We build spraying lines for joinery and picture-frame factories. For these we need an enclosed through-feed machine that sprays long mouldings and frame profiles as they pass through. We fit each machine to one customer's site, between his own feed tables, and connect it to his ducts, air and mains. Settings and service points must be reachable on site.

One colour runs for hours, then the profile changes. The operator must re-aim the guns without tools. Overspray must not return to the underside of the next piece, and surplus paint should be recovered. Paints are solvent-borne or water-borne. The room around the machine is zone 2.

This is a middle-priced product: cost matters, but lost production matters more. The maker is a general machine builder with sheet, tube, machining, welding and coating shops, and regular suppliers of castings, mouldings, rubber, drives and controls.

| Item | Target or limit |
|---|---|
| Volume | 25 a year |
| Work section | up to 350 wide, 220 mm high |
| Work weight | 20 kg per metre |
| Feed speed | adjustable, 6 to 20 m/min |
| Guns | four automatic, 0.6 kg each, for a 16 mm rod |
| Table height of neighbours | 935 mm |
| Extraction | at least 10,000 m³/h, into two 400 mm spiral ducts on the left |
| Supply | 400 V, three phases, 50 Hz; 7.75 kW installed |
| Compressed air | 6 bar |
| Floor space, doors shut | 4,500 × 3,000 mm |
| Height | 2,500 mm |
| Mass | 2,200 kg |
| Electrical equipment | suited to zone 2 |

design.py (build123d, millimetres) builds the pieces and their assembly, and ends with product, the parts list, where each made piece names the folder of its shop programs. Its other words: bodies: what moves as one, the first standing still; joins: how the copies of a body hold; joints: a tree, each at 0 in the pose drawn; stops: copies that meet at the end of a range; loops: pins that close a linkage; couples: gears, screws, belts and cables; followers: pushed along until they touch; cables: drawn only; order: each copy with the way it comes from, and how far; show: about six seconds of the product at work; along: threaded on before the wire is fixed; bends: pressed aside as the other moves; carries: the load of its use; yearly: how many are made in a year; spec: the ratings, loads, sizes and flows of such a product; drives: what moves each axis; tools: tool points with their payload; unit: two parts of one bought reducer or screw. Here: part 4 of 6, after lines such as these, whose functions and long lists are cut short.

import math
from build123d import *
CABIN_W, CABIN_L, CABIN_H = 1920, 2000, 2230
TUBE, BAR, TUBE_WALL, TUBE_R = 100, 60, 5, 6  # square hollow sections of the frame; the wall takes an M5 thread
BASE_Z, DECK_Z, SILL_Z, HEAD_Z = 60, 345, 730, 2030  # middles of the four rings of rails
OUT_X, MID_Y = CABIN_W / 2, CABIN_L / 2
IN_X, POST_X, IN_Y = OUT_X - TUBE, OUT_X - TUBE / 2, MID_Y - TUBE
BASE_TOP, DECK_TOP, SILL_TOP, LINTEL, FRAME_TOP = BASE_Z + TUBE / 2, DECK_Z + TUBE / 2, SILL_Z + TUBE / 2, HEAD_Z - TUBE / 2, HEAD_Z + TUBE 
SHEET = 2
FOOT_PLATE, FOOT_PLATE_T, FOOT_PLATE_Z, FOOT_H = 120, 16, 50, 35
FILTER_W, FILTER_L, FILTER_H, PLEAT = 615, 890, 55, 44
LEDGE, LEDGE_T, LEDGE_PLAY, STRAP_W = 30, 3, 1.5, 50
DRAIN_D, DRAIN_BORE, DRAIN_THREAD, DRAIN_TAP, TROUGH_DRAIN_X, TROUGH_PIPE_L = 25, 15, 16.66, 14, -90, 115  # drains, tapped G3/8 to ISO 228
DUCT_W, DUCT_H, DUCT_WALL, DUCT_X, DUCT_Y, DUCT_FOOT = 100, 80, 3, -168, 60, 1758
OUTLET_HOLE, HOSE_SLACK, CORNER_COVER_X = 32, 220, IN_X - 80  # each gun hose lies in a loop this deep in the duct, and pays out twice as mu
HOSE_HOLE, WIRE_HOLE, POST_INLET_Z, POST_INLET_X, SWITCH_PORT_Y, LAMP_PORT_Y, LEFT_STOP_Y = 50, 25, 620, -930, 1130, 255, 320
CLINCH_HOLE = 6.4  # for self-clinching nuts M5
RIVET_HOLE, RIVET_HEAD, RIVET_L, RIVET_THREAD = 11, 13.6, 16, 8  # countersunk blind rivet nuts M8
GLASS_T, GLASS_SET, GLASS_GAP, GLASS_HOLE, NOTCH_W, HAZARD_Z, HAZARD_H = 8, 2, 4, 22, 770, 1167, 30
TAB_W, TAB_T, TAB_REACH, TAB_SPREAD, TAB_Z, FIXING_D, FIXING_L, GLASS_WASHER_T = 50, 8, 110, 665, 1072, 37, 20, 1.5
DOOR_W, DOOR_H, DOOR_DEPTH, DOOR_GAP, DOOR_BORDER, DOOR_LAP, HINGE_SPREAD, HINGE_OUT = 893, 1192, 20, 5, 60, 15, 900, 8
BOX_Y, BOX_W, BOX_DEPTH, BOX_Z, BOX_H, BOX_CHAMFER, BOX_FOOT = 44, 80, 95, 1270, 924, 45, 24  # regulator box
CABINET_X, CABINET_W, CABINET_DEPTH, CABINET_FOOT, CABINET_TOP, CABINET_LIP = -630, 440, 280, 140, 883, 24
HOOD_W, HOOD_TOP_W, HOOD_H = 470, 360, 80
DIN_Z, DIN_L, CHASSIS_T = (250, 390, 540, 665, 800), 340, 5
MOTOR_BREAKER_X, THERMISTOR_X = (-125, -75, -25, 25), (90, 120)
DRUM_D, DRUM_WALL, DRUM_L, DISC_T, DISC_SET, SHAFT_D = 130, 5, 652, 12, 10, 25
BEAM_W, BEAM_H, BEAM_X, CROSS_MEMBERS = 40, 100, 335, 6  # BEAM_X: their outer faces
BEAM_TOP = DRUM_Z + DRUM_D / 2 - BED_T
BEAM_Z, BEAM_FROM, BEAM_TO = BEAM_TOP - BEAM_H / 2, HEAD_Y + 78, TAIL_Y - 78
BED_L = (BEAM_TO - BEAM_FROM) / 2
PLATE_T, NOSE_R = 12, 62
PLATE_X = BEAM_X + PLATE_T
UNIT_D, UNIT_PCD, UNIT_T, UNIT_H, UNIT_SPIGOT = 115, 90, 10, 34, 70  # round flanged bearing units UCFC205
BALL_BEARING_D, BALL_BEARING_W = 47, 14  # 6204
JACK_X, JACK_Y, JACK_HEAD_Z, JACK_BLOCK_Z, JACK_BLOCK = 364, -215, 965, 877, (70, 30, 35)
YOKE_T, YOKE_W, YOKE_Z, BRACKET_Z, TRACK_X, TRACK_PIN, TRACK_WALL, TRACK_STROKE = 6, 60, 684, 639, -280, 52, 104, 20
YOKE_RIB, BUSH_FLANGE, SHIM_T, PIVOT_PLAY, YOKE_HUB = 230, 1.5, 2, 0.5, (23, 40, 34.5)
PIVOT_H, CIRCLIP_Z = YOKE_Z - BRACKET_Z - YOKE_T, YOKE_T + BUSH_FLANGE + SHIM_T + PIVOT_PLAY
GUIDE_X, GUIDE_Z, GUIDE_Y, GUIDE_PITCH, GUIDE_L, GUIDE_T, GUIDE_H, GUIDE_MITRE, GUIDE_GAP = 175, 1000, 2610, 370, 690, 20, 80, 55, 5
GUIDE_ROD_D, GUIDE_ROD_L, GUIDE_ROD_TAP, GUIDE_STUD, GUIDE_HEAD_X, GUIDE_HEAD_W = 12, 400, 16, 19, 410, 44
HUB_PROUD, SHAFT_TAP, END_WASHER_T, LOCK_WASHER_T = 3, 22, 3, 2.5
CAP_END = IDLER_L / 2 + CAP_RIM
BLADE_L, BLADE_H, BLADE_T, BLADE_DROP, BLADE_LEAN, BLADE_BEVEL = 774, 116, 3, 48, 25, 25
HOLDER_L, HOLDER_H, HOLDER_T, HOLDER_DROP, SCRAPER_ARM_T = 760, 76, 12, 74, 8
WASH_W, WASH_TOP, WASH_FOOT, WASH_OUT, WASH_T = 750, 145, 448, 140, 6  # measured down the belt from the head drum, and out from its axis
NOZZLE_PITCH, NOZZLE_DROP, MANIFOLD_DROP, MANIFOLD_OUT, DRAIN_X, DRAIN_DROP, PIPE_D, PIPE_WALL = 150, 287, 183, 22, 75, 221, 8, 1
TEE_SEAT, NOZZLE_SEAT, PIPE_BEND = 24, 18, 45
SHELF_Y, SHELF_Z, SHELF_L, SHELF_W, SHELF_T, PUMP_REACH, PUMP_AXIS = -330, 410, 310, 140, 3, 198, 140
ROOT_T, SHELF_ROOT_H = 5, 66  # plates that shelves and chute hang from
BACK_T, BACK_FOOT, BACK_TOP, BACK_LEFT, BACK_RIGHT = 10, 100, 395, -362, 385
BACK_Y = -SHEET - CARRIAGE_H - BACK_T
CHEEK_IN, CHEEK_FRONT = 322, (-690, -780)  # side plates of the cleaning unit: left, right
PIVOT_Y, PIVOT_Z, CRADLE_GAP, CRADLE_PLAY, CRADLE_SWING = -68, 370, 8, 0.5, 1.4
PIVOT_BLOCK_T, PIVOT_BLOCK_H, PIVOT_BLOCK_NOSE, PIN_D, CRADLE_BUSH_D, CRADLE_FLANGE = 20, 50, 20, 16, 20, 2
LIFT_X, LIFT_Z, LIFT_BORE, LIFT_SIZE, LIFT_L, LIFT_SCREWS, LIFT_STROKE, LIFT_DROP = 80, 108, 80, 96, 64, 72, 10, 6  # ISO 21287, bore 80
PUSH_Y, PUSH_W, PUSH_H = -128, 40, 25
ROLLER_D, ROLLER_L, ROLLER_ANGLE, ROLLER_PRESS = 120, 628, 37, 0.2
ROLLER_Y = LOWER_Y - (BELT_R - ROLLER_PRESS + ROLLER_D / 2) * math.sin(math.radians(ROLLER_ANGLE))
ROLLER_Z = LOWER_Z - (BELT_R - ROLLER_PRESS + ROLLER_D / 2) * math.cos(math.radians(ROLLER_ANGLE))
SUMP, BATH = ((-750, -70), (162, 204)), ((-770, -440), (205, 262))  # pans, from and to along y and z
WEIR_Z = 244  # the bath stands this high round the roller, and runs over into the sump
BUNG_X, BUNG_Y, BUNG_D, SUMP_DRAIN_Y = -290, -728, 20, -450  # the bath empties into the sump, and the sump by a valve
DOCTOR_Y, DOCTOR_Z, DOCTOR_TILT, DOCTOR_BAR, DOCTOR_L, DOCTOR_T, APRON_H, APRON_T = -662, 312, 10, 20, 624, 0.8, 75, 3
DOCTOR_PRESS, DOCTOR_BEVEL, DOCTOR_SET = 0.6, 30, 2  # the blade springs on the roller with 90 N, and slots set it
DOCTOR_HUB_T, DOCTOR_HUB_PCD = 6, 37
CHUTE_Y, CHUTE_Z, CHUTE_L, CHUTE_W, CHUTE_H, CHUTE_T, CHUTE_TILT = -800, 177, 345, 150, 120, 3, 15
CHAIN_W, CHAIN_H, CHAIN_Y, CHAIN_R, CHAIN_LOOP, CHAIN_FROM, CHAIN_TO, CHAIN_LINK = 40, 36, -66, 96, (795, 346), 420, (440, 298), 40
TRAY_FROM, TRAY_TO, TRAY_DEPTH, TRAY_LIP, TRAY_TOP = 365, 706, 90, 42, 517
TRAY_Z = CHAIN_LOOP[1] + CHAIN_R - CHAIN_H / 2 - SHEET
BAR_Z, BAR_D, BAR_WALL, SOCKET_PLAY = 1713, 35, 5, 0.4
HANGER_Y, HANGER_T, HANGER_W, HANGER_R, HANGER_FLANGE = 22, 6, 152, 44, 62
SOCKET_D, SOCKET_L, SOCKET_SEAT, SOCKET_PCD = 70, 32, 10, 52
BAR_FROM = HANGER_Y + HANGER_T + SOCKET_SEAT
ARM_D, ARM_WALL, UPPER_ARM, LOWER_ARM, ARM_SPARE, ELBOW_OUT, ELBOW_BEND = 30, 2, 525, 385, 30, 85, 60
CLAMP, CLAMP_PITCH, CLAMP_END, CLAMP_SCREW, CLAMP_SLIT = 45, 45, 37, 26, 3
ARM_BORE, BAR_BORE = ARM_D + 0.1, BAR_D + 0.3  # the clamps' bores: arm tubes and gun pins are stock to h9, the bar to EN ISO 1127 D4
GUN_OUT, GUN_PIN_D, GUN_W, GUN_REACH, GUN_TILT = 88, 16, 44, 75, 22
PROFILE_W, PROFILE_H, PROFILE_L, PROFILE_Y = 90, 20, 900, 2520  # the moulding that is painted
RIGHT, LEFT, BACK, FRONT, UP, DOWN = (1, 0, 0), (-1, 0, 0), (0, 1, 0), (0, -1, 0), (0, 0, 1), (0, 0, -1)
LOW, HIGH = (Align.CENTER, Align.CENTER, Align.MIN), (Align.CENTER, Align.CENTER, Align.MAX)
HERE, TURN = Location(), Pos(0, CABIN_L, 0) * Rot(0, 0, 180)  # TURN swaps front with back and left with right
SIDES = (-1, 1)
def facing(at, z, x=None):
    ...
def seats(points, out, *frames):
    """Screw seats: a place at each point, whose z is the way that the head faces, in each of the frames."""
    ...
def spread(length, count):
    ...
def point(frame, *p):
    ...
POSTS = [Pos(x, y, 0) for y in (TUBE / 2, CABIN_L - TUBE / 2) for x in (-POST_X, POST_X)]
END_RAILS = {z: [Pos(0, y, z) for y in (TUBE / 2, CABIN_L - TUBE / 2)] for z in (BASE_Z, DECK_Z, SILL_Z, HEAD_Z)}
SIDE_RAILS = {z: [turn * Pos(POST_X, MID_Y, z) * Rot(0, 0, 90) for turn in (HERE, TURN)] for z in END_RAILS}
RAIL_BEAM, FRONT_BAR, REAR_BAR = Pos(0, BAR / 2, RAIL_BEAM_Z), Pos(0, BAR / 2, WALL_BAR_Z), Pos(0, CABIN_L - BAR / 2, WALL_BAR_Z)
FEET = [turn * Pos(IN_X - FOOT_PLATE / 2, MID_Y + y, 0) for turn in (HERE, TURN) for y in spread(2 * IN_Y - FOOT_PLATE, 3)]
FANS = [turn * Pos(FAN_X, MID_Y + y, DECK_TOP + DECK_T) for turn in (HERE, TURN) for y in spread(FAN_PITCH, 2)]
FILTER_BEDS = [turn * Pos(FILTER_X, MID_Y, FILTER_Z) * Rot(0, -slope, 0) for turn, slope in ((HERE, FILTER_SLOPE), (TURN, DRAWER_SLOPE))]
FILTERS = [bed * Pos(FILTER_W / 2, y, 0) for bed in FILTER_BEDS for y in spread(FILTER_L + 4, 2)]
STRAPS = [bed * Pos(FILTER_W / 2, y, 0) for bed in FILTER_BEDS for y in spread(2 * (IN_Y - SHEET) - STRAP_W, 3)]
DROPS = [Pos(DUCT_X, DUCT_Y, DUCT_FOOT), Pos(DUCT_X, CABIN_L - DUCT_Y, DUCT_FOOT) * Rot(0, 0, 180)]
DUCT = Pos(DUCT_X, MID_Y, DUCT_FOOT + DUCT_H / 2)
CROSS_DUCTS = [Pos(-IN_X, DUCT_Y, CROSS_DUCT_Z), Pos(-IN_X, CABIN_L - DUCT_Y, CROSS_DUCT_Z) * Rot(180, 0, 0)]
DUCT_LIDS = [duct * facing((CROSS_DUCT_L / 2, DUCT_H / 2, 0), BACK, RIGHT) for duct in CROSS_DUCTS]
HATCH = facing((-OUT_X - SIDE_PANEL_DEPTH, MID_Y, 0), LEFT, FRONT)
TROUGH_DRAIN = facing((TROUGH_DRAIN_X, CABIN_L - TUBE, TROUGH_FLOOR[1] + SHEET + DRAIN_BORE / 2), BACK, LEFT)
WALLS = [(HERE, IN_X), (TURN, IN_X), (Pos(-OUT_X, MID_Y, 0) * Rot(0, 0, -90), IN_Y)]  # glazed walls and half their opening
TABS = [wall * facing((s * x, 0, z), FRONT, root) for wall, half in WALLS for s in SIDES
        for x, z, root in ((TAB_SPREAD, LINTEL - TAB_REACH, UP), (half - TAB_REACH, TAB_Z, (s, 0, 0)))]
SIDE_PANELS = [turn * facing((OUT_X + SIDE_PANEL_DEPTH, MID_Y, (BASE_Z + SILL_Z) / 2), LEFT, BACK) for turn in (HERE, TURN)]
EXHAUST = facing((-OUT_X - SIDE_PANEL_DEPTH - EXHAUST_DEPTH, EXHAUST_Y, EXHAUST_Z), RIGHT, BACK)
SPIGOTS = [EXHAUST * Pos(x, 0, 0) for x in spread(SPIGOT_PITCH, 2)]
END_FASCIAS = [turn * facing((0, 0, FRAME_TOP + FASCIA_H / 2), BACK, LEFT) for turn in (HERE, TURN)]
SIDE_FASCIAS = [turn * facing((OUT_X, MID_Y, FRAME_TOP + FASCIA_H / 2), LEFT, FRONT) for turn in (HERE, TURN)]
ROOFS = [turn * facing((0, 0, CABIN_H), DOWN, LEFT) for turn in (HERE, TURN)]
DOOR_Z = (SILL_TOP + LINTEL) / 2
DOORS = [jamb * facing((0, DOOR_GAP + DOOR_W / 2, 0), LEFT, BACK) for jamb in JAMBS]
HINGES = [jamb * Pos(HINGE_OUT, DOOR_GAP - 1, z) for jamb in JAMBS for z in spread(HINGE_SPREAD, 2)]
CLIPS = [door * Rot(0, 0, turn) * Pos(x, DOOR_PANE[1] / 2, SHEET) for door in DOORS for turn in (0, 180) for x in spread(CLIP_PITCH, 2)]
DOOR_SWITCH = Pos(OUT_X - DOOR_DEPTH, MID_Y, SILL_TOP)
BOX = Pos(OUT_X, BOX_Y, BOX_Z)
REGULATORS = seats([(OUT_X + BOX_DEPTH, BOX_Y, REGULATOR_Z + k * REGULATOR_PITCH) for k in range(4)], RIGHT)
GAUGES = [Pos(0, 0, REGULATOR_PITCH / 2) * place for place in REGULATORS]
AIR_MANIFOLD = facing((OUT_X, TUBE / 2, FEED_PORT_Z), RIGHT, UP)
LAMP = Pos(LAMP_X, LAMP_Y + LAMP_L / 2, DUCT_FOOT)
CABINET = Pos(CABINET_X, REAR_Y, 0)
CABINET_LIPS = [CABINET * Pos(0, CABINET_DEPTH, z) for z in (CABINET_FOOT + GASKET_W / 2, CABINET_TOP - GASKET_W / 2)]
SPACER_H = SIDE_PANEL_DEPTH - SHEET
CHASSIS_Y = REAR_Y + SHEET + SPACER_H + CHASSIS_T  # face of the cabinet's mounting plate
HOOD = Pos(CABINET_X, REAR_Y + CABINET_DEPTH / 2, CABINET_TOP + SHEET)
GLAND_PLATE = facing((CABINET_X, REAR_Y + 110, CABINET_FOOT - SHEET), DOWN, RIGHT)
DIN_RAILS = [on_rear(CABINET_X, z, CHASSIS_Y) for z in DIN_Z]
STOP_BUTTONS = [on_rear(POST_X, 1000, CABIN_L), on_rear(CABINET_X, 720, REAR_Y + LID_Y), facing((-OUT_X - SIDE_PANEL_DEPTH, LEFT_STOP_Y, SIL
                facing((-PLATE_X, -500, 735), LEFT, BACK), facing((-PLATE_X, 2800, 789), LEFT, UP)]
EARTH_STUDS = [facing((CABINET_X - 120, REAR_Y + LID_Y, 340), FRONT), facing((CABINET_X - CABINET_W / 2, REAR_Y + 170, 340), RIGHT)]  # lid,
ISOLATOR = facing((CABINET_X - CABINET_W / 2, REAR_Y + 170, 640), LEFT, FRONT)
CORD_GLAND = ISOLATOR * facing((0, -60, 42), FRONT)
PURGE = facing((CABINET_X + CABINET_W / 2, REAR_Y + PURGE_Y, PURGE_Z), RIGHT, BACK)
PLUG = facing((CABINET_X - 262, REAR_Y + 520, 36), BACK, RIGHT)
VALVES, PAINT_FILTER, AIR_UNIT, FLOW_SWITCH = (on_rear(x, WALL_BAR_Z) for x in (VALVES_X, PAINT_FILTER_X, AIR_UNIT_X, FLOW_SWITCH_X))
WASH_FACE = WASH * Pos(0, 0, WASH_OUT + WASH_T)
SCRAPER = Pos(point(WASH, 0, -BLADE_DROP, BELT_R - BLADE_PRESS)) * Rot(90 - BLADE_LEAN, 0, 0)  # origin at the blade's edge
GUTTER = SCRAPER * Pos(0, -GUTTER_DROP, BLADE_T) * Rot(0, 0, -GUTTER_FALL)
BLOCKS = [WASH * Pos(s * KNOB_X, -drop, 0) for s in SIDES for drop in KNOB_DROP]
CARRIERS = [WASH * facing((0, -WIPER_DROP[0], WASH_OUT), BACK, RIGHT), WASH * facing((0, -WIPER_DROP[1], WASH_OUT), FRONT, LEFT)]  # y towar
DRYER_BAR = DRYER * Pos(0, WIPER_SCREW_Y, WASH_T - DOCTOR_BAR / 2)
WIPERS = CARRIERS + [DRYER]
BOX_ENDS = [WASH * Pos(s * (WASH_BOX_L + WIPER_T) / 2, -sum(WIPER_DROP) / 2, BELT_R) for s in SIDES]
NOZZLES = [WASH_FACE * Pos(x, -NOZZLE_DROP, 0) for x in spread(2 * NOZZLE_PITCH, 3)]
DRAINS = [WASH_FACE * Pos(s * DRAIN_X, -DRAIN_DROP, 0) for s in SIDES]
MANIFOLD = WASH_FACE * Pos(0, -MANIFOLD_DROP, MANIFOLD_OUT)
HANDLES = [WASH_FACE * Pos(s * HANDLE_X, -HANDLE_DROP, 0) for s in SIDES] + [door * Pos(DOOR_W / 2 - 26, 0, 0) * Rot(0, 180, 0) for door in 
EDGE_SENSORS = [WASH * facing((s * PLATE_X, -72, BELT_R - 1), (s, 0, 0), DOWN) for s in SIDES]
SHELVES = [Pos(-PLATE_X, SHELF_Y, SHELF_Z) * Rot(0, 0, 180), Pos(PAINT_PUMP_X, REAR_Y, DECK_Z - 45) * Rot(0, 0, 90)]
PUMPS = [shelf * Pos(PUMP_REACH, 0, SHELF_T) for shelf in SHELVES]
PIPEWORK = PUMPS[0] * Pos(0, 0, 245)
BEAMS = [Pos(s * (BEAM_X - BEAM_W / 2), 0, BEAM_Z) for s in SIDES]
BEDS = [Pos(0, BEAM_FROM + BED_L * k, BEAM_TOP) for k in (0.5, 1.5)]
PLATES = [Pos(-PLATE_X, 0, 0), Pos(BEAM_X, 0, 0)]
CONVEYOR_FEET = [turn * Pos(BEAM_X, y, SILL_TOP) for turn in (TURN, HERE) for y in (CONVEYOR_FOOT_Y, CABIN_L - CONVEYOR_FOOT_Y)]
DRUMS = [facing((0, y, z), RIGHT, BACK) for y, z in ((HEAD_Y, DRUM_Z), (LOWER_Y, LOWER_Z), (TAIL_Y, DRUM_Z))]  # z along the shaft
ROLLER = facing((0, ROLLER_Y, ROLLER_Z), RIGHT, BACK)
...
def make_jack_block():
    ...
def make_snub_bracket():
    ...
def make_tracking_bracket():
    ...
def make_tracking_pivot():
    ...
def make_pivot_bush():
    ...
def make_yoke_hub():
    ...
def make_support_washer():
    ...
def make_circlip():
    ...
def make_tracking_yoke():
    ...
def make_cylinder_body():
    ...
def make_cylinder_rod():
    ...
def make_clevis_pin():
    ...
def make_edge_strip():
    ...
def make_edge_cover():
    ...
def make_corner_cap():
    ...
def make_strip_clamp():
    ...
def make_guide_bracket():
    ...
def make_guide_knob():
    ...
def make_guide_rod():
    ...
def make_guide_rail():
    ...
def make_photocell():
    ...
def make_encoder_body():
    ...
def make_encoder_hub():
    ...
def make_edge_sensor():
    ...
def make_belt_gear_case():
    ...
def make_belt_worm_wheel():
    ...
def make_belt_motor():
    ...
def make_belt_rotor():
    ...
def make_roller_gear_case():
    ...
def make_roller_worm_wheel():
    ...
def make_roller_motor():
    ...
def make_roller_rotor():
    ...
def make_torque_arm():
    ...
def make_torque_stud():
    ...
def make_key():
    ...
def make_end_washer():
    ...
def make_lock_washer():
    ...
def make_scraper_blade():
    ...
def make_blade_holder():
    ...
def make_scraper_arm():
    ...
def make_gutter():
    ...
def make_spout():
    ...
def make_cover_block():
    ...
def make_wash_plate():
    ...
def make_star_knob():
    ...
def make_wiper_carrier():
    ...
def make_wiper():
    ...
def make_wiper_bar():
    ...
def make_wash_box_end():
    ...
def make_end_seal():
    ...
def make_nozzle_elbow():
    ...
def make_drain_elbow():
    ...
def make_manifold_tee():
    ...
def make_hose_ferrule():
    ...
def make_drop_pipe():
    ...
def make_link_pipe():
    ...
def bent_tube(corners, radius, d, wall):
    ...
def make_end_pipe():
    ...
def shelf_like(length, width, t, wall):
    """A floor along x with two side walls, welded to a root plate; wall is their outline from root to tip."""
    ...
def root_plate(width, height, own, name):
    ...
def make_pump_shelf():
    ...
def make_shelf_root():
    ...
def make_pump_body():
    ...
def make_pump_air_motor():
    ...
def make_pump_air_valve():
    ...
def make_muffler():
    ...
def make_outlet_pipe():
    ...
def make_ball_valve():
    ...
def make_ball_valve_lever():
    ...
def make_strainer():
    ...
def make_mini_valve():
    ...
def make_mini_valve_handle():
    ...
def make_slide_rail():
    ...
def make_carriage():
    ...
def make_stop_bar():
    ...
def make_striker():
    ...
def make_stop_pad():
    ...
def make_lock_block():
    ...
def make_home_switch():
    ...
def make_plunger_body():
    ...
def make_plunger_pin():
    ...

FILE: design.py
def make_back_plate():
    own, (left, right) = Pos(0, BACK_Y, 0), (LIFT_X + x for x in about(LIFT_SIZE + 8))
    foot = LIFT_Z - LIFT_SIZE / 2 - 4
    with BuildPart() as part:
        plate(Plane.XZ, [(BACK_LEFT, BACK_FOOT), (left, BACK_FOOT), (left, foot), (right, foot), (right, BACK_FOOT), (BACK_RIGHT, BACK_FOOT), (BACK_RIGHT, BACK_TOP), (BACK_LEFT, BACK_TOP)], -BACK_T, 6)
        clear(own, "carriage", "striker", "pivot block", "lift")
        tapped(own, "chain tip")
        holes([PLUNGER], 16, BACK_T, own)  # M16 x 1.5
    return part.part


def make_pivot_block():
    with BuildPart() as part:
        brick((-PIVOT_BLOCK_NOSE, BACK_Y - PIVOT_Y), about(PIVOT_BLOCK_H), (0, PIVOT_BLOCK_T))
        Hole(CRADLE_BUSH_D / 2)
        tapped(PIVOTS[1], "pivot block")
    return part.part


def make_cradle_bush():
    bore, r = PIN_D / 2 + 0.02, CRADLE_BUSH_D / 2
    with BuildPart() as part:
        turned([(bore, -CRADLE_FLANGE), (r + 3, -CRADLE_FLANGE), (r + 3, 0), (r, 0), (r, PIVOT_BLOCK_T), (bore, PIVOT_BLOCK_T)])
    return part.part


def make_shoulder_screw():
    r = PIN_D / 2 - 0.015
    with BuildPart() as part:  # ISO 7379, M12
        turned([(0, -PIN_L - 18), (5.4, -PIN_L - 18), (6, -PIN_L - 17.4), (6, -PIN_L), (r, -PIN_L), (r, 0), (12, 0), (12, 10), (11, 11), (0, 11)])
        hexagon((0, 0, 11), (0, 0, 5), 8, Mode.SUBTRACT)
    return part.part


def make_lift_cylinder_body():
    with BuildPart() as part:
        Box(LIFT_SIZE, LIFT_SIZE, LIFT_L, align=LOW)
        chamfer(part.edges().filter_by(Axis.Z), 5)
        rod((0, 0, 24), (0, 0, 24 + 14 + LIFT_STROKE), LIFT_BORE + 0.1, Mode.SUBTRACT)
        rod((0, 0, 24), (0, 0, LIFT_L), 20.1, Mode.SUBTRACT)
        tapped(LIFT, "lift")
    return part.part


def make_lift_cylinder_rod():
    back, tip = 24 + LIFT_DROP, BACK_Y - PUSH_Y
    with BuildPart() as part:  # piston, rod and thrust pad; the pad's swivel is not drawn
        turned([(0, back), (LIFT_BORE / 2, back), (LIFT_BORE / 2, back + 14), (10, back + 14), (10, tip - 8), (16, tip - 8), (16, tip - 2), (8, tip), (0, tip)])
    return part.part


def make_push_bar():
    with BuildPart() as part:
        Box(2 * CHEEK_IN, PUSH_W, PUSH_H)
        tapped(PUSH_BAR, "push bar")
    return part.part


def cheek(k):
    front, rear, foot = CHEEK_FRONT[k], BACK_Y - CRADLE_GAP, LIFT_Z - 18
    nose = [(front, 345)] if k == 0 else [(front, 300), (-640, 345)]
    with BuildPart() as part:
        with BuildSketch(Plane.YZ):
            Polygon((front, 160), *nose, (ROLLER_Y, 345), (-505, 325), (-200, 325), (-110, BACK_TOP), (rear, BACK_TOP), (rear, 160),
                    (PUSH_Y + 13, foot), (PUSH_Y - PUSH_W - 17, foot), (-240, 160), align=None)
            with Locations((ROLLER_Y, ROLLER_Z)):
                Circle(UNIT_D / 2)
                Circle(UNIT_SPIGOT / 2 + 0.2, mode=Mode.SUBTRACT)
        extrude(amount=PLATE_T)
        holes(SCREWS["bearing unit"][1][24:], 10, UNIT_T + PLATE_T, CHEEKS[k])
        holes([PIVOTS[k]], 12, PIN_L, CHEEKS[k])  # M12
        tapped(CHEEKS[k], "sump", "bath", "chute", "hub flange")
        clear(CHEEKS[k], "doctor hub", "doctor bar", "dryer bar", "stud to plate", "push bar")
    return part.part


def make_left_cheek():
    return cheek(0)


def make_right_cheek():
    return cheek(1)


def make_roller_shell():
    with BuildPart() as part:
        turned(tube_profile(ROLLER_D, DRUM_WALL, ROLLER_L))
    return part.part


def make_roller_disc():
    return end_disc(ROLLER_D)


def make_roller_shaft():
    return shaft(1, ROLLER)


def pan_floor(size, drain, d, weir=False):
    """Floor and long walls of a wet pan; its ends are welded on."""
    (front, rear), (foot, top) = size
    with BuildPart() as part:
        with BuildSketch(Plane.YZ):
            add(folded([(front, top), (front, foot), (rear, foot), (rear, top)], SHEET))
        extrude(amount=CHEEK_IN - SHEET, both=True)
        holes([Pos(drain.position.X, drain.position.Y, foot + SHEET)], d, SHEET)
        if weir:
            with BuildSketch(Plane.XZ.offset(-rear)):
                with Locations(*[(x, WEIR_Z + 4) for x in spread(450, 4)]):
                    SlotOverall(100, 8)
            extrude(amount=SHEET, mode=Mode.SUBTRACT)
    return part.part


def pan_end(size, name):
    with BuildPart() as part:
        with BuildSketch(Plane.YZ) as blank:
            Polygon(*oblong(*size), align=None)
            fillet(blank.vertices().group_by(Axis.Y)[0], 2 * SHEET)
        extrude(amount=SHEET)
        clear(PAN_ENDS[0], name)
    return part.part


def make_sump():
    return pan_floor(SUMP, SUMP_DRAIN, DRAIN_BORE)


def make_drain_socket():
    return drain_pipe(DRAIN_TAP)


def make_sump_end():
    return pan_end(SUMP, "sump")


def make_solvent_bath():
    return pan_floor(BATH, BUNG, BUNG_D, True)


def make_bath_bung():
    r = BUNG_D / 2
    with BuildPart() as part:
        turned([(0, -SHEET - 2), (r - 0.5, -SHEET - 2), (r + 1, -SHEET - 0.5), (r + 1, -SHEET), (r, -SHEET), (r, 0), (r + 5, 0), (r + 5, 3), (5, 5), (5, 36), (9, 38), (9, 42), (0, 42)])
    return part.part


def make_bath_end():
    return pan_end(BATH, "bath")


def cross_bar(own, *sets):
    with BuildPart() as part:
        Box(2 * CHEEK_IN, DOCTOR_BAR, DOCTOR_BAR)
        holes(seats([(CHEEK_IN, 0, 0)], RIGHT) + seats([(-CHEEK_IN, 0, 0)], LEFT), 8, 20)  # M8
        tapped(own, *sets)
    return part.part


def make_doctor_bar():
    return cross_bar(DOCTOR, "doctor blade", "apron")


def make_dryer_bar():
    return cross_bar(DRYER_BAR, "wiper")


def doctor_edge():
    centre = point(DOCTOR.inverse(), 0, ROLLER_Y, ROLLER_Z)
    return centre.Y - math.sqrt((ROLLER_D / 2 - DOCTOR_PRESS) ** 2 - (DOCTOR_BAR / 2 - centre.Z) ** 2)


def make_doctor_blade():
    edge, under = doctor_edge(), DOCTOR_BAR / 2
    with BuildPart() as part:
        with BuildSketch(Plane.XY.offset(under)):
            Polygon(*oblong(about(DOCTOR_L), (-DOCTOR_BAR / 2 - APRON_T, edge)), align=None)
            with Locations(*[(seat.position.X, 0) for seat in SCREWS["doctor blade"][1]]):
                SlotCenterToCenter(2 * DOCTOR_SET, CLEARANCE[5], rotation=90, mode=Mode.SUBTRACT)
        extrude(amount=DOCTOR_T)
        with BuildSketch(Plane.YZ):
            Polygon((edge, under), (edge, under + DOCTOR_T), (edge - DOCTOR_T / math.tan(math.radians(DOCTOR_BEVEL)), under + DOCTOR_T), align=None)
        extrude(amount=DOCTOR_L / 2, both=True, mode=Mode.SUBTRACT)
    return part.part


def make_apron():
    with BuildPart() as part:
        plate(Plane.XZ.offset(DOCTOR_BAR / 2), oblong(about(DOCTOR_L), (DOCTOR_BAR / 2 - APRON_H, DOCTOR_BAR / 2)), APRON_T)
        clear(DOCTOR, "apron")
    return part.part


def doctor_hub_profile():
    return [(4.5, 0), (25, 0), (25, DOCTOR_HUB_T - 1), (24, DOCTOR_HUB_T), (12, DOCTOR_HUB_T), (12, 19), (11, 20), (4.5, 20)]


def make_doctor_hub():
    with BuildPart() as part:
        turned(doctor_hub_profile())
        clear(DOCTOR_HUB, "hub flange")
    return part.part


def make_chute():
    top = CHUTE_H - 2 * CHUTE_T
    with BuildPart() as part:
        shelf_like(CHUTE_L, CHUTE_W, CHUTE_T, [(0, top), (46, top), (60, top - 14), (60, 50), (CHUTE_L - ROOT_T, 11)])
    return part.part


def make_chute_root():
    return root_plate(CHUTE_W, CHUTE_H, CHUTE * Pos(0, CHUTE_W / 2, 0), "chute")


def make_chain_tray():
    with BuildPart() as part:
        with BuildSketch(Plane.YZ.offset(TRAY_FROM)):
            add(folded([(-SHEET - TRAY_DEPTH, TRAY_Z + TRAY_LIP), (-SHEET - TRAY_DEPTH, TRAY_Z), (-SHEET, TRAY_Z), (-SHEET, TRAY_TOP)], SHEET))
        extrude(amount=TRAY_TO - TRAY_FROM)
        clear(HERE, "tray", "chain root")
    return part.part


def chain_line():
    """Root, start of the loop, end of the loop and tip of the cable chain's middle line, as (x, z)."""
    centre, tip = complex(*CHAIN_LOOP), complex(*CHAIN_TO)
    lean = CHAIN_R / abs(tip - centre)
    leave = centre + CHAIN_R * (tip - centre) / abs(tip - centre) * complex(lean, math.sqrt(1 - lean**2))
    return [(CHAIN_FROM, centre.imag + CHAIN_R), (centre.real, centre.imag + CHAIN_R), (leave.real, leave.imag), CHAIN_TO]


def chain_links(line):
    """A run of links along this line; they are drawn as one band."""
    with BuildSketch(Plane(line @ 0, x_dir=BACK, z_dir=line % 0)) as section:
        Rectangle(CHAIN_W, CHAIN_H)
        Rectangle(CHAIN_W - 10, CHAIN_H - 8, mode=Mode.SUBTRACT)
    sweep(section.sketch, path=line)
    count = round(line.length / CHAIN_LINK)
    links = [facing(line @ (k / count), BACK, line % (k / count)) for k in range(1, count)]
    with Locations(*links):
        Box(CHAIN_LINK / 2, CHAIN_H + 8, CHAIN_W - 10, mode=Mode.SUBTRACT)  # between the cross bars
    with Locations(*[link * Pos(0, 0, z) for link in links for z in about(CHAIN_W)]):
        Box(2, CHAIN_H + 8, 3, mode=Mode.SUBTRACT)  # joints of the side plates


def make_chain_fixed_run():
    root, enter, _, _ = [(x, 0, z) for x, z in chain_line()]
    with BuildPart() as part:
        with BuildLine() as path:
            Line(root, enter)
        chain_links(path.wire())
        brick((CHAIN_FROM - 32, CHAIN_FROM + 1), about(CHAIN_W), (TRAY_Z + SHEET, TRAY_Z + SHEET + 6))  # end bracket
        tapped(Pos(0, CHAIN_Y, 0), "chain root")
    return part.part


def make_chain_loop():
    _, enter, leave, tip = [(x, 0, z) for x, z in chain_line()]
    with BuildPart() as part:
        with BuildLine() as path:
            TangentArc(enter, leave, tangent=RIGHT)
            Line(leave, tip)
        chain_links(path.wire())
        brick((BACK_RIGHT - 26, CHAIN_TO[0] + 14), (BACK_Y - 6 - CHAIN_Y, BACK_Y - CHAIN_Y), (236, CHAIN_TO[1] - 12))  # end bracket
        clear(Pos(0, CHAIN_Y, 0), "chain tip")
    return part.part


# ------------------------------------------------------------------ gun arms
def make_hanger():
    top, w = LINTEL - BAR_Z - 2 * HANGER_T, HANGER_W / 2
    with BuildPart() as part:  # built flat: x across, y up from the bar's axis
        with BuildSketch():
            with BuildLine():
                Polyline((-HANGER_R, 0), (-w, top), (w, top), (HANGER_R, 0))
                TangentArc((HANGER_R, 0), (-HANGER_R, 0), tangent=(HANGER_R - w, -top))
            make_face()
            Circle(BAR_D / 2 - BAR_WALL, mode=Mode.SUBTRACT)
        extrude(amount=HANGER_T)
        flange((w, top), (-w, top), HANGER_T, HANGER_FLANGE - 2 * HANGER_T)
        clear(HANGERS[0] * facing((0, 0, 0), BACK, LEFT), "hanger", "socket")
    return part.part


def bar_socket_profile():
    r, bore = SOCKET_D / 2, (BAR_D + SOCKET_PLAY) / 2
    return [(BAR_D / 2 - BAR_WALL, 0), (r, 0), (r, SOCKET_L - 1), (r - 1, SOCKET_L), (bore + 1, SOCKET_L), (bore, SOCKET_L - 1), (bore, SOCKET_SEAT), (BAR_D / 2 - BAR_WALL, SOCKET_SEAT)]


def make_bar_socket():
    with BuildPart() as part:
        turned(bar_socket_profile())
        tapped(SOCKETS[0], "socket")
        holes([seat * Pos(0, 0, 4) for seat in SCREWS["bar"][1][:2]], 8, 23, SOCKETS[0])
    return part.part

def make_arm_bar():
    return sleeve(BAR_D - 2 * BAR_WALL, BAR_D, CABIN_L - 2 * BAR_FROM)


def cross_clamp(pivot_bore):
    half, foot = CLAMP / 2, -CLAMP_PITCH - CLAMP_END
    with BuildPart() as part:
        with BuildSketch(Plane.XY.offset(foot)):
            RectangleRounded(CLAMP, CLAMP, 2)
        extrude(amount=CLAMP_END - foot)
        for place, bore in ((facing((0, 0, 0), BACK), pivot_bore), (facing((0, 0, -CLAMP_PITCH), RIGHT), ARM_BORE)):
            r = bore / 2
            with Locations(place):
                Cylinder(r, CLAMP, mode=Mode.SUBTRACT)
            with Locations(place * Pos(0, 0, half)):
                Cone(r, r + 0.5, 0.5, align=HIGH, mode=Mode.SUBTRACT)
        brick(about(CLAMP_SLIT), about(CLAMP), (0, CLAMP_END), Mode.SUBTRACT)
        brick(about(CLAMP), about(CLAMP_SLIT), (foot, -CLAMP_PITCH), Mode.SUBTRACT)
        holes([facing((half, 0, CLAMP_SCREW), RIGHT), facing((0, half, -CLAMP_PITCH - CLAMP_SCREW), BACK)], 8.5, CLAMP)
    return part.part


def make_root_clamp():
    return cross_clamp(BAR_BORE)


def make_cross_clamp():
    return cross_clamp(ARM_BORE)


def make_upper_tube():
    with BuildPart() as part:
        with BuildSketch(Plane.XY.offset(-ARM_SPARE)):
            Circle(ARM_D / 2)
            Circle(ARM_D / 2 - ARM_WALL, mode=Mode.SUBTRACT)
        extrude(amount=UPPER_ARM + 2 * ARM_SPARE)
    return part.part


def make_lower_tube():
    return bent_tube([(ARM_SPARE, 0, 0), (-ELBOW_OUT, 0, 0), (-ELBOW_OUT, 0, LOWER_ARM + ARM_SPARE)], ELBOW_BEND, ARM_D, ARM_WALL)


def gun_pin_profile():
    r, stem, shoulder, tip = ARM_D / 2, GUN_PIN_D / 2 - 0.02, GUN_OUT - GUN_W / 2, GUN_OUT + GUN_W / 2 + 2
    return [(0, -ARM_SPARE), (r - 1, -ARM_SPARE), (r, 1 - ARM_SPARE), (r, shoulder - 1), (r - 1, shoulder), (stem, shoulder), (stem, tip - 1), (stem - 1, tip), (0, tip)]


def make_gun_pin():
    with BuildPart() as part:
        turned(gun_pin_profile())
    return part.part


def make_spray_gun():
    with BuildPart() as part:  # it sprays along x and sits on a 16 rod
        brick((-22, 40), about(GUN_W), about(GUN_W))
        chamfer(part.edges().filter_by(Axis.X), 4)
        for x0, x1, d in ((-56, -22, 40), (-64, -56, 14), (-76, -64, 22), (40, 54, 32), (54, 66, 37), (66, 69, 24)):  # piston cap, needle knob, head, air cap
            rod((x0, 0, 0), (x1, 0, 0), d)
        for s in SIDES:
            brick((66, GUN_REACH + 3), about(8), (s * 7, s * 13))  # horns
        rod((24, 0, 20), (24, 0, 40), 16)  # fan width knob
        for at, out in GUN_PORTS:
            hexagon(at, Vector(at) - Vector(out) * 16, 13)
        rod((0, -GUN_W, 0), (0, GUN_W, 0), GUN_PIN_D, Mode.SUBTRACT)
        rod((0, 0, 0), (0, 0, GUN_W), 8, Mode.SUBTRACT)  # M8
    return part.part


def make_clamping_lever():
    with BuildPart() as part:
        for x, z, w, h in ((0, 18, 11.5, 9), (19, 22, 10, 8), (41, 31, 12, 8), (63, 35, 12.5, 7.5)):
            with BuildSketch(Plane((x, 0, z), x_dir=BACK, z_dir=RIGHT)):
                RectangleRounded(w, h, 3)
        loft(ruled=True)
        turned([(0, -55), (3.3, -55), (4, -54.3), (4, 0), (6.5, 0), (6.5, 6), (9.2, 6), (8.2, 25), (7, 26), (0, 26)])
    return part.part


def make_moulding():
    w = PROFILE_W / 2
    with BuildPart() as part:
        plate(Plane.XZ.offset(-PROFILE_L / 2), [(-w, 0), (w, 0), (w, PROFILE_H), (-10, PROFILE_H), (-16, 14), (-30, 14), (-w, 8)], PROFILE_L)
    return part.part


# ------------------------------------------------------------------ standard fasteners
def make_screw(screw):
    (d, length), kind = screw_size(screw), screw.split()[0]
    across, high, key = HEADS[kind][1][d]
    r, head = d / 2, across / 2
    crown = {"Button": [(r, 0), (head, 0), (head, 0.15 * high), (0.8 * head, 0.6 * high), (0.42 * head, high), (0, high)],
             "Cap": [(r, 0), (head, 0), (head, 0.9 * high), (0.9 * head, high), (0, high)]}.get(kind, [(r, 0), (0, 0)])
    with BuildPart() as part:
        turned([(0, -length), (r - 0.6, -length), (r, 0.6 - length), *crown])
        if kind == "Hex":
            hexagon((0, 0, 0), (0, 0, high), across)
        else:
            hexagon((0, 0, high), (0, 0, high - 0.55 * (high or d)), key, Mode.SUBTRACT)
    return part.part


def make_nut(d, across, high, flange_d=0):
    with BuildPart() as part:
        hexagon((0, 0, 0), (0, 0, high), across)
        if flange_d:
            Cylinder(flange_d / 2, 1.5, align=LOW)
        Hole(d / 2)
    return part.part


def make_clinch_nut():
    with BuildPart() as part:
        turned([(2.5, -0.9), (CLINCH_HOLE / 2, -0.9), (CLINCH_HOLE / 2, 0), (4.35, 0), (4.35, 2), (2.5, 2)])
    return part.part


def make_washer():
    return sleeve(6.4, 17, HEAVY_WASHER_T)


def make_earth_washer():
    return sleeve(5.3, 10, EARTH_WASHER_T)  # its teeth, which cut through the coat, are not drawn


def make_rivet_nut():
    r, head = RIVET_HOLE / 2, RIVET_HEAD / 2
    with BuildPart() as part:  # drawn without the collar that setting folds behind the wall
        turned([(4.5, 0), (head, 0), (r, r - head), (r, -RIVET_L), (4, -RIVET_L), (4, RIVET_THREAD - RIVET_L), (4.5, RIVET_THREAD - RIVET_L)])
    return part.part


def make_earth_stud():
    with BuildPart() as part:
        turned([(0, 0), (2.5, 0), (2.5, 11.4), (1.9, 12), (0, 12)])
    return part.part


def seats_of(screw):
    return [seat for name, where in SCREWS.values() if name == screw for seat in where]


def screws_at(screw):
    part = make_screw(screw)
    return [seat * part for seat in seats_of(screw)]


def each(places, part, shift=HERE):
    return [place * shift * part for place in places]


def grommets(hole, wall):
    return each(GROMMETS[hole, wall], make_grommet(hole, wall))


def of_arms(key):
    return [place for arm in ARM for place in (arm[key] if isinstance(arm[key], list) else [arm[key]])]


TURNS = (HERE, TURN)
DISC_Z, ROLLER_DISC_Z = DRUM_L / 2 - DISC_SET, ROLLER_L / 2 - DISC_SET
PANEL_SPACERS = [seat * Pos(0, 0, -SPACER_H - t) for name, t in (("side panel", SHEET), ("chassis", CHASSIS_T)) for seat in SCREWS[name][1]]
LEDGES = [bed * Pos(x, 0, -LEDGE_T) * Rot(0, 0, turn) for bed in FILTER_BEDS for x, turn in ((-LEDGE_T - LEDGE_PLAY, 0), (FILTER_W + LEDGE_T + LEDGE_PLAY, 180))]
LEDGES[3] *= Pos(0, 0, LEDGE_T) * Rot(180, 0, 0)  # its web points down, so that the left filters slide over it
DOOR_NUTS = [seat * Pos(0, 0, -12 - SHEET) * Rot(180, 0, 0) for seat in SCREWS["door handle"][1]]
STRIKE_PLATES = [facing((OUT_X - DOOR_DEPTH, MID_Y + s * (IN_Y - DOOR_GAP - DOOR_W + SHEET + 30), DOOR_Z - DOOR_H / 2 + SHEET + 12), LEFT, BACK) for s in SIDES]
M8_WASHERS = SCREWS["scraper arm"][1] + SCREWS["tail plate"][1]
EARTH_WASHERS = [stud * Pos(0, 0, SHEET) for stud in EARTH_STUDS] + [seat * Pos(0, 0, -EARTH_WASHER_T) for seat in SCREWS["earth"][1] + SCREWS["frame earth"][1]]
JACK_NUTS = [facing((s * JACK_X, JACK_Y, JACK_BLOCK_Z + 15 * up), (0, 0, up)) for up in (1, -1) for s in SIDES]
GUIDE_KNOBS = [rod_place * Pos(GUIDE_HEAD_X, 0, GUIDE_ROD_D / 2 + 20) for rod_place in GUIDE_RODS]
STAR_KNOBS = [block * Pos(0, 0, WASH_OUT + WASH_T) for block in BLOCKS]
BALL_VALVES = [PIPEWORK * facing((0, 30, 88), FRONT, RIGHT), SUMP_DRAIN * Pos(0, 0, DRAIN_TAP), TROUGH_DRAIN * Pos(0, 0, TROUGH_PIPE_L)]
YOKE_BUSHES = [YOKE, YOKE * Pos(0, 0, YOKE_T - YOKE_HUB[2]) * Rot(180, 0, 0)]
STRAINER = PIPEWORK * facing((0, 112, 20), BACK, RIGHT)
MINI_VALVE = STRAINER * Pos(0, 0, 84) * Rot(0, 0, 180)
MUFFLERS = [pump * facing((0, 76, PUMP_AXIS), BACK) for pump in PUMPS]

if __name__ == "__main__":
    assembly = Compound(children=[
        POSTS[0] * make_front_left_post(),  # Front left post-1
        POSTS[1] * make_front_right_post(),  # Front right post-1
        POSTS[2] * make_rear_left_post(),  # Rear left post-1
        POSTS[3] * make_rear_right_post(),  # Rear right post-1
        *each(END_RAILS[BASE_Z], make_end_base_rail()),  # End base rail
        END_RAILS[DECK_Z][0] * make_front_deck_rail(),  # Front deck rail-1
        END_RAILS[DECK_Z][1] * make_rear_deck_rail(),  # Rear deck rail-1
        END_RAILS[SILL_Z][0] * make_front_sill(),  # Front sill-1
        END_RAILS[SILL_Z][1] * make_rear_sill(),  # Rear sill-1
        END_RAILS[HEAD_Z][0] * make_front_head_rail(),  # Front head rail-1
        END_RAILS[HEAD_Z][1] * make_rear_head_rail(),  # Rear head rail-1
        *each(SIDE_RAILS[BASE_Z], make_side_rail()),  # Side rail
        SIDE_RAILS[SILL_Z][1] * make_left_sill(),  # Left sill-1
        SIDE_RAILS[SILL_Z][0] * make_door_sill(),  # Door sill-1
        *each(SIDE_RAILS[DECK_Z], make_side_deck_rail()),  # Side deck rail
        *each(SIDE_RAILS[HEAD_Z], make_side_head_rail()),  # Side head rail
        RAIL_BEAM * make_rail_beam(),  # Rail beam-1
        FRONT_BAR * make_front_wall_bar(),  # Front wall bar-1
        REAR_BAR * make_rear_wall_bar(),  # Rear wall bar-1
        *each([Pos(0, MID_Y, top - BAR / 2) for top in (BASE_TOP, DECK_TOP, FRAME_TOP)], make_bearer(), Rot(0, 0, 90)),  # Bearer
        *each(TURNS, make_ceiling_bar(), Pos((IN_X + BAR / 2) / 2, MID_Y, FRAME_TOP - BAR / 2)),  # Ceiling bar
        *each(FEET, make_foot_plate(), Pos(0, 0, FOOT_PLATE_Z)),  # Foot plate
        *each(FEET, make_levelling_foot()),  # Levelling foot
        *each(FEET, make_nut(16, 24, 14.8), Pos(0, 0, FOOT_PLATE_Z + FOOT_PLATE_T)),  # Nut M16
        *each(FEET, make_floor_plug(), Pos(0, 0, BASE_TOP + SHEET)),  # Floor plug
        *each(TURNS, make_floor_sheet(), Pos(0, MID_Y, BASE_TOP)),  # Floor sheet
        *each(TURNS, make_fan_deck(), Pos(0, MID_Y, DECK_TOP)),  # Fan deck
        HERE * Pos(0, TUBE, 0) * make_front_plenum_wall(),  # Front plenum wall-1
        TURN * Pos(0, TUBE, 0) * make_rear_plenum_wall(),  # Rear plenum wall-1
        HERE * Pos(0, TUBE, 0) * make_liner(),  # Liner-1
        TURN * Pos(0, TUBE, 0) * make_rear_liner(),  # Rear liner-1
        TROUGH_DRAIN * make_trough_pipe(),  # Trough pipe-1
        Pos(0, MID_Y, 0) * make_drawer_sill(),  # Drawer sill-1
        *each(LEDGES, make_filter_ledge()),  # Filter ledge
        *each(STRAPS, make_filter_strap()),  # Filter strap
        Pos(0, MID_Y, 0) * make_drip_trough(),  # Drip trough-1
        DUCT * make_duct_beam(),  # Duct beam-1
        *each(DROPS, make_duct_drop()),  # Duct drop
        *each(DROPS, make_duct_cap()),  # Duct cap
        *each(CROSS_DUCTS, make_cross_duct()),  # Cross duct
        *each(DUCT_LIDS, make_duct_lid()),  # Duct lid
        *each(HAND_HOLES, make_hand_cover()),  # Hand cover
        *each(TABS, make_glass_tab(), Pos(0, 0, -GLASS_SET - GLASS_T - GLASS_WASHER_T)),  # Glass tab
        *each(FANS, make_fan_frame()),  # Fan frame
        *each(FANS, make_fan_impeller()),  # Fan impeller
        *each(FILTERS, make_filter_collector()),  # Filter collector
        *each(FILTERS, make_floor_filter(), Pos(0, 0, SHEET)),  # Floor filter
        HERE * make_upper_front_panel(),  # Upper front panel-1
        HERE * make_lower_front_panel(),  # Lower front panel-1
        TURN * make_rear_panel(),  # Rear panel-1
        SIDE_PANELS[0] * make_right_panel(),  # Right panel-1
        SIDE_PANELS[1] * make_left_panel(),  # Left panel-1
        HATCH * make_filter_hatch(),  # Filter hatch-1
        *each(SIDE_PANELS, make_panel_seal()),  # Panel seal
        *each(PANEL_SPACERS, make_panel_spacer()),  # Panel spacer
        EXHAUST * make_exhaust_box(),  # Exhaust box-1
        *each(SPIGOTS, make_exhaust_spigot()),  # Exhaust spigot
        *each(END_FASCIAS, make_end_fascia()),  # End fascia
        *each(SIDE_FASCIAS, make_side_fascia()),  # Side fascia
        *each(ROOFS, make_roof_sheet()),  # Roof sheet
        *each([Pos(x, MID_Y + y, FRAME_TOP) for x in about(IN_X + 18) for y in about(IN_Y + 18)], make_ceiling_filter()),  # Ceiling filter
        *each(TURNS, make_end_pane()),  # End pane
        WALLS[2][0] * make_side_pane(),  # Side pane-1
        *each(TURNS, make_hazard_strip(), Pos(0, GLASS_SET, HAZARD_Z)),  # Hazard strip
        *each(TABS, make_glass_washer(), Pos(0, 0, -GLASS_SET - GLASS_T)),  # Glass washer
        *each(TABS, make_glass_bush()),  # Glass bush
        *each(TABS, make_point_fixing()),  # Point fixing
        *each(DOORS, make_door_frame()),  # Door frame
        *each(STRIKE_PLATES, make_strike_plate()),  # Strike plate
        *each(DOORS, make_glazing_tape(), Pos(0, 0, SHEET)),  # Glazing tape
        *each(DOORS, make_door_pane(), Pos(0, 0, 2 * SHEET)),  # Door pane
        *each(CLIPS, make_glazing_clip()),  # Glazing clip
        *each(HINGES, make_hinge_post_leaf()),  # Hinge post leaf
        *each(HINGES, make_hinge_door_leaf()),  # Hinge door leaf
        *each(HANDLES, make_handle()),  # Handle
        *each(DOOR_NUTS, make_nut(6, 10, 5.2)),  # Nut M6
        DOOR_SWITCH * make_door_switch(),  # Door switch-1
        AIR_MANIFOLD * make_air_manifold(),  # Air manifold-1
        BOX * make_regulator_box(),  # Regulator box-1
        BOX * Pos(0, SHEET - BOX_W / 2, 0) * make_regulator_cheek(),  # Regulator cheek-1
        BOX * Pos(0, BOX_W / 2, 0) * make_regulator_frame(),  # Regulator frame-1
        BOX * Pos(0, BOX_W / 2 + SHEET, 0) * make_regulator_lid(),  # Regulator lid-1
        *each(REGULATORS, make_regulator()),  # Regulator
        *each(REGULATORS, make_regulator_nut()),  # Regulator nut
        *each(GAUGES, make_gauge()),  # Gauge
        *each(GAUGES, make_gauge_nut()),  # Gauge nut
        LAMP * make_lamp_body(),  # Lamp body-1
        LAMP * make_lamp_diffuser(),  # Lamp diffuser-1
        CABINET * make_cabinet_body(),  # Cabinet body-1
        CABINET * make_cabinet_floor(),  # Cabinet floor-1
        CABINET * make_cabinet_lid(),  # Cabinet lid-1
        *each(CABINET_LIPS, make_cabinet_lip()),  # Cabinet lip
        CABINET * make_lid_gasket(),  # Lid gasket-1
        PURGE * make_purge_unit(),  # Purge unit-1
        HOOD * make_cabinet_top(),  # Cabinet top-1
        HOOD * make_console_hood(),  # Console hood-1
        *each([HOOD * Pos(0, y, 0) for y in (SHEET - CABINET_DEPTH / 2, CABINET_DEPTH / 2)], make_console_gable()),  # Console gable
        HOOD * Pos(0, 0, HOOD_H) * make_touchscreen(),  # Touchscreen-1
        Pos(CABINET_X, CHASSIS_Y, 0) * make_mounting_plate(),  # Mounting plate-1
        *each(DIN_RAILS, make_din_rail()),  # DIN rail
        DIN_RAILS[0] * make_terminal_block(),  # Terminal block-1
        *each([DIN_RAILS[1] * Pos(x, 0, 0) for x in (-100, -10)], make_inverter()),  # Inverter
        DIN_RAILS[1] * Pos(110, 0, 0) * make_power_supply(),  # Power supply-1
        *each([DIN_RAILS[2] * Pos(x, 0, 0) for x in (-115, -59, -3)], make_circuit_breaker()),  # Circuit breaker
        *each([DIN_RAILS[2] * Pos(x, 0, 0) for x in (65, 115)], make_contactor()),  # Contactor
        *each([DIN_RAILS[3] * Pos(x, 0, 0) for x in MOTOR_BREAKER_X], make_motor_breaker()),  # Motor breaker
        *each([DIN_RAILS[3] * Pos(x, 0, 0) for x in THERMISTOR_X], make_thermistor_relay()),  # Thermistor relay
        DIN_RAILS[4] * Pos(-55, 0, 0) * make_plc(),  # PLC-1
        DIN_RAILS[4] * Pos(80, 0, 0) * make_safety_relay(),  # Safety relay-1
        DIN_RAILS[4] * Pos(130, 0, 0) * make_isolating_barrier(),  # Isolating barrier-1
        GLAND_PLATE * make_gland_plate(),  # Gland plate-1
        *each(STOP_BUTTONS, make_stop_button_box()),  # Stop button box
        *each(STOP_BUTTONS, make_stop_button_head()),  # Stop button head
        ISOLATOR * make_isolator(),  # Isolator-1
        CORD_GLAND * make_cable_gland(),  # Cable gland-1
        PLUG * make_supply_plug(),  # Supply plug-1
        *each(sum(CLINCH_NUTS.values(), []), make_clinch_nut()),  # Clinch nut
        *each(sum(RIVET_NUTS.values(), []), make_rivet_nut()),  # Rivet nut
        *each(EARTH_STUDS, make_earth_stud()),  # Earth stud
        *each(EARTH_WASHERS, make_earth_washer()),  # Earth lock washer
        *each(EARTH_STUDS, make_nut(5, 8, 4.7), Pos(0, 0, SHEET + EARTH_WASHER_T)),  # Nut M5
        *grommets(WIRE_HOLE, TUBE_WALL),  # Wire grommet
        *grommets(WIRE_HOLE, DUCT_WALL),  # Duct grommet
        *grommets(HOSE_HOLE, TUBE_WALL),  # Hose grommet
        *grommets(HOSE_HOLE, SHEET),  # Panel grommet
        *grommets(HOSE_HOLE, 2 * SHEET),  # Cabinet grommet
        *grommets(HOSE_HOLE, DUCT_WALL),  # Drop grommet
        *grommets(OUTLET_HOLE, DUCT_WALL),  # Outlet grommet
        *grommets(WIRE_HOLE, SHEET),  # Tap grommet
        VALVES * make_valve_terminal(),  # Valve terminal-1
        PAINT_FILTER * make_paint_filter(),  # Paint filter-1
        AIR_UNIT * make_air_service_unit(),  # Air service unit-1
        FLOW_SWITCH * make_flow_switch(),  # Flow switch-1
        BEAMS[0] * make_left_beam(),  # Left beam-1
        BEAMS[1] * make_right_beam(),  # Right beam-1
        *each([Pos(0, (BEAM_FROM + BEAM_TO) / 2 + y, BEAM_TOP - BAR / 2) for y in spread(2 * BED_L - 200, CROSS_MEMBERS)], make_cross_member()),  # Cross member
        *each(BEDS, make_slider_bed()),  # Slider bed
        *each(CONVEYOR_FEET, make_conveyor_foot()),  # Conveyor foot
        *each(PLATES, make_head_plate()),  # Head plate
        *each(PLATES, make_tail_plate()),  # Tail plate
        *each(TENSION_BLOCKS, make_tension_block()),  # Tension block
        *each(DRUM_GUARDS, make_drum_guard()),  # Drum guard
        GUARD * make_take_up_guard(),  # Take-up guard-1
        *each(SLIDER_HOODS, make_slider_hood()),  # Slider hood
        DRUMS[0] * make_drum_shell(),  # Drum shell-1
        *each([DRUMS[0] * end for end in ENDS], make_drum_disc(), Pos(0, 0, DISC_Z)),  # Drum disc
        *each(DRUMS[1:], make_lagged_shell()),  # Lagged shell
        *each([drum * end for drum in DRUMS[1:] for end in ENDS], make_lagged_disc(), Pos(0, 0, DISC_Z)),  # Lagged disc
        *each(DRUMS[1:], make_lagging(), Pos(0, 0, -DRUM_L / 2)),  # Lagging
        *each(DRUMS[:2], make_drum_shaft()),  # Drum shaft
        DRUMS[2] * make_drive_shaft(),  # Drive shaft-1
        *each(UNITS, make_bearing_housing()),  # Bearing housing
        *each(UNITS, make_bearing_ring()),  # Bearing ring
        HERE * make_belt(),  # Belt-1
        *each(seats([(0, y, z) for y, z in BELT_BARS], RIGHT), make_belt_bar()),  # Belt bar
        *each(IDLERS, make_idler_shell()),  # Idler shell
        *each(IDLERS, make_idler_axle()),  # Idler axle

        *each(IDLER_ENDS, make_idler_cap(), Pos(0, 0, CAP_END)),  # Idler cap
        *each(IDLER_ENDS, make_ball_bearing_inner(), Pos(0, 0, CAP_END - BALL_BEARING_W)),  # Ball bearing inner
        *each(IDLER_ENDS, make_ball_bearing_outer(), Pos(0, 0, CAP_END - BALL_BEARING_W)),  # Ball bearing outer
        *each(IDLER_ENDS, make_axle_spacer(), Pos(0, 0, CAP_END)),  # Axle spacer
        *each(SLIDERS, make_take_up_slider()),  # Take-up slider
        *each(JACK_BLOCKS, make_jack_block()),  # Jack block
        *each(JACK_NUTS, make_nut(12, 18, 10.8)),  # Nut M12
        *each(SNUB_BRACKETS, make_snub_bracket()),  # Snub bracket
        BRACKET * make_tracking_bracket(),  # Tracking bracket-1
        BRACKET * Pos(0, 0, YOKE_T) * make_tracking_pivot(),  # Tracking pivot-1
        YOKE * make_tracking_yoke(),  # Tracking yoke-1
        YOKE * Pos(0, 0, -YOKE_HUB[2]) * make_yoke_hub(),  # Yoke hub-1
        *each(YOKE_BUSHES, make_pivot_bush()),  # Pivot bush
        YOKE * Pos(0, 0, YOKE_T + BUSH_FLANGE) * make_support_washer(),  # Support washer-1
        YOKE * Pos(0, 0, CIRCLIP_Z + 0.05) * make_circlip(),  # Circlip-1
        CYLINDER * make_cylinder_body(),  # Cylinder body-1
        CYLINDER * make_cylinder_rod(),  # Cylinder rod-1
        YOKE * Pos(TRACK_X, TRACK_PIN, YOKE_T / 2) * make_clevis_pin(),  # Clevis pin-1
        *each(STRIPS, make_edge_strip()),  # Edge strip
        *each(STRIPS, make_edge_cover()),  # Edge cover
        *each(CORNER_CAPS, make_corner_cap()),  # Corner cap
        *each(STRIP_CLAMPS, make_strip_clamp()),  # Strip clamp
        *each(GUIDE_RODS, make_guide_bracket()),  # Guide bracket
        *each(GUIDE_KNOBS, make_guide_knob()),  # Guide knob
        *each(GUIDE_RODS, make_guide_rod(), facing((GUIDE_X + GUIDE_T, 0, 0), RIGHT)),  # Guide rod
        *each(GUIDES, make_guide_rail(), Pos(GUIDE_X, 0, 0)),  # Guide rail
        *each(SCREWS["guide stop"][1], make_washer(), Pos(0, 0, -HEAVY_WASHER_T)),  # Washer
        *each(M8_WASHERS, sleeve(8.4, 16, WASHER_T), Pos(0, 0, -WASHER_T)),  # Washer M8
        PHOTOCELL * make_photocell(),  # Photocell-1
        ENCODER * make_encoder_body(),  # Encoder body-1
        ENCODER * make_encoder_hub(),  # Encoder hub-1
        *each(EDGE_SENSORS, make_edge_sensor()),  # Edge sensor
        GEARBOXES[0] * make_belt_gear_case(),  # Belt gear case-1
        GEARBOXES[0] * make_belt_worm_wheel(),  # Belt worm wheel-1
        MOTORS[0] * make_belt_motor(),  # Belt motor-1
        MOTORS[0] * make_belt_rotor(),  # Belt rotor-1
        GEARBOXES[1] * make_roller_gear_case(),  # Roller gear case-1
        GEARBOXES[1] * make_roller_worm_wheel(),  # Roller worm wheel-1
        MOTORS[1] * make_roller_motor(),  # Roller motor-1
        MOTORS[1] * make_roller_rotor(),  # Roller rotor-1
        *each(TORQUE_ARMS, make_torque_arm()),  # Torque arm
        *each(STUDS, make_torque_stud()),  # Torque stud
        *each(KEYS, make_key()),  # Key
        *each([UNITS[4], UNITS[7]], make_shaft_spacer(), Pos(0, 0, UNIT_H)),  # Shaft spacer
        *each(HUB_ENDS, make_end_washer()),  # End washer
        *each(HUB_ENDS, make_lock_washer(), Pos(0, 0, END_WASHER_T)),  # Lock washer
        SCRAPER * make_scraper_blade(),  # Scraper blade-1
        SCRAPER * make_blade_holder(),  # Blade holder-1
        *each([Pos(-PLATE_X - SCRAPER_ARM_T, 0, 0), Pos(PLATE_X, 0, 0)], make_scraper_arm()),  # Scraper arm
        GUTTER * make_gutter(),  # Gutter-1
        SCRAPER * Pos(HOLDER_L / 2, 4 - BLADE_H, -SHEET) * make_spout(),  # Spout-1
        *each(BLOCKS, make_cover_block()),  # Cover block
        WASH_FACE * make_wash_plate(),  # Wash plate-1
        *each(STAR_KNOBS, make_star_knob()),  # Star knob
        *each(CARRIERS, make_wiper_carrier()),  # Wiper carrier
        *each(WIPERS, make_wiper()),  # Wiper
        *each(WIPERS, make_wiper_bar()),  # Wiper bar
        *each(BOX_ENDS, make_wash_box_end()),  # Wash box end
        *each(BOX_ENDS, make_end_seal()),  # End seal
        *each(NOZZLES, make_nozzle_elbow()),  # Nozzle elbow
        *each(DRAINS, make_drain_elbow()),  # Drain elbow
        *each([MANIFOLD * Pos(x, 0, 0) for x in (-NOZZLE_PITCH, 0)], make_manifold_tee()),  # Manifold tee
        MANIFOLD * facing((-NOZZLE_PITCH, 0, 0), LEFT) * make_hose_ferrule(),  # Hose ferrule-1
        *each([MANIFOLD * facing((x, -TEE_SEAT, 0), FRONT) for x in (-NOZZLE_PITCH, 0)], make_drop_pipe()),  # Drop pipe
        MANIFOLD * facing((-TEE_SEAT, 0, 0), LEFT) * make_link_pipe(),  # Link pipe-1
        MANIFOLD * make_end_pipe(),  # End pipe-1
        *each(SHELVES, make_pump_shelf()),  # Pump shelf
        *each(SHELVES, make_shelf_root()),  # Shelf root
        *each(PUMPS, make_pump_body()),  # Pump body
        *each(PUMPS, make_pump_air_motor()),  # Pump air motor
        *each(PUMPS, make_pump_air_valve()),  # Pump air valve
        *each(MUFFLERS, make_muffler()),  # Muffler
        PIPEWORK * make_outlet_pipe(),  # Outlet pipe-1
        *each(BALL_VALVES, make_ball_valve()),  # Ball valve
        *each(BALL_VALVES, make_ball_valve_lever()),  # Ball valve lever
        STRAINER * make_strainer(),  # Strainer-1
        MINI_VALVE * make_mini_valve(),  # Mini valve-1
        MINI_VALVE * make_mini_valve_handle(),  # Mini valve handle-1
        *each(RAILS, make_slide_rail()),  # Slide rail
        *each(CARRIAGES, make_carriage()),  # Carriage
        *each(STOP_BARS, make_stop_bar()),  # Stop bar
        *each(PADS, make_stop_pad()),  # Stop pad
        *each(STRIKERS, make_striker()),  # Striker
        LOCK_BLOCK * make_lock_block(),  # Lock block-1
        HOME_SWITCH * make_home_switch(),  # Home switch-1
        PLUNGER * make_plunger_body(),  # Plunger body-1
        PLUNGER * make_plunger_pin(),  # Plunger pin-1
        Pos(0, BACK_Y, 0) * make_back_plate(),  # Back plate-1
        *each(PIVOTS, make_pivot_block()),  # Pivot block
        *each(PIVOTS, make_cradle_bush()),  # Cradle bush
        *each(PIVOTS, make_shoulder_screw(), Pos(0, 0, PIN_L - CRADLE_FLANGE - CRADLE_PLAY)),  # Shoulder screw
        LIFT * make_lift_cylinder_body(),  # Lift cylinder body-1
        LIFT * make_lift_cylinder_rod(),  # Lift cylinder rod-1
        PUSH_BAR * make_push_bar(),  # Push bar-1
        CHEEKS[0] * make_left_cheek(),  # Left cheek-1
        CHEEKS[1] * make_right_cheek(),  # Right cheek-1
        ROLLER * make_roller_shell(),  # Roller shell-1
        *each([ROLLER * end for end in ENDS], make_roller_disc(), Pos(0, 0, ROLLER_DISC_Z)),  # Roller disc
        ROLLER * make_roller_shaft(),  # Roller shaft-1
        HERE * make_sump(),  # Sump-1
        *each(PAN_ENDS, make_sump_end()),  # Sump end
        SUMP_DRAIN * make_drain_socket(),  # Drain socket-1
        HERE * make_solvent_bath(),  # Solvent bath-1
        *each(PAN_ENDS, make_bath_end()),  # Bath end
        BUNG * make_bath_bung(),  # Bath bung-1
        DRYER_BAR * make_dryer_bar(),  # Dryer bar-1
        DOCTOR * make_doctor_bar(),  # Doctor bar-1
        DOCTOR * make_doctor_blade(),  # Doctor blade-1
        DOCTOR * make_apron(),  # Apron-1
        DOCTOR_HUB * make_doctor_hub(),  # Doctor hub-1
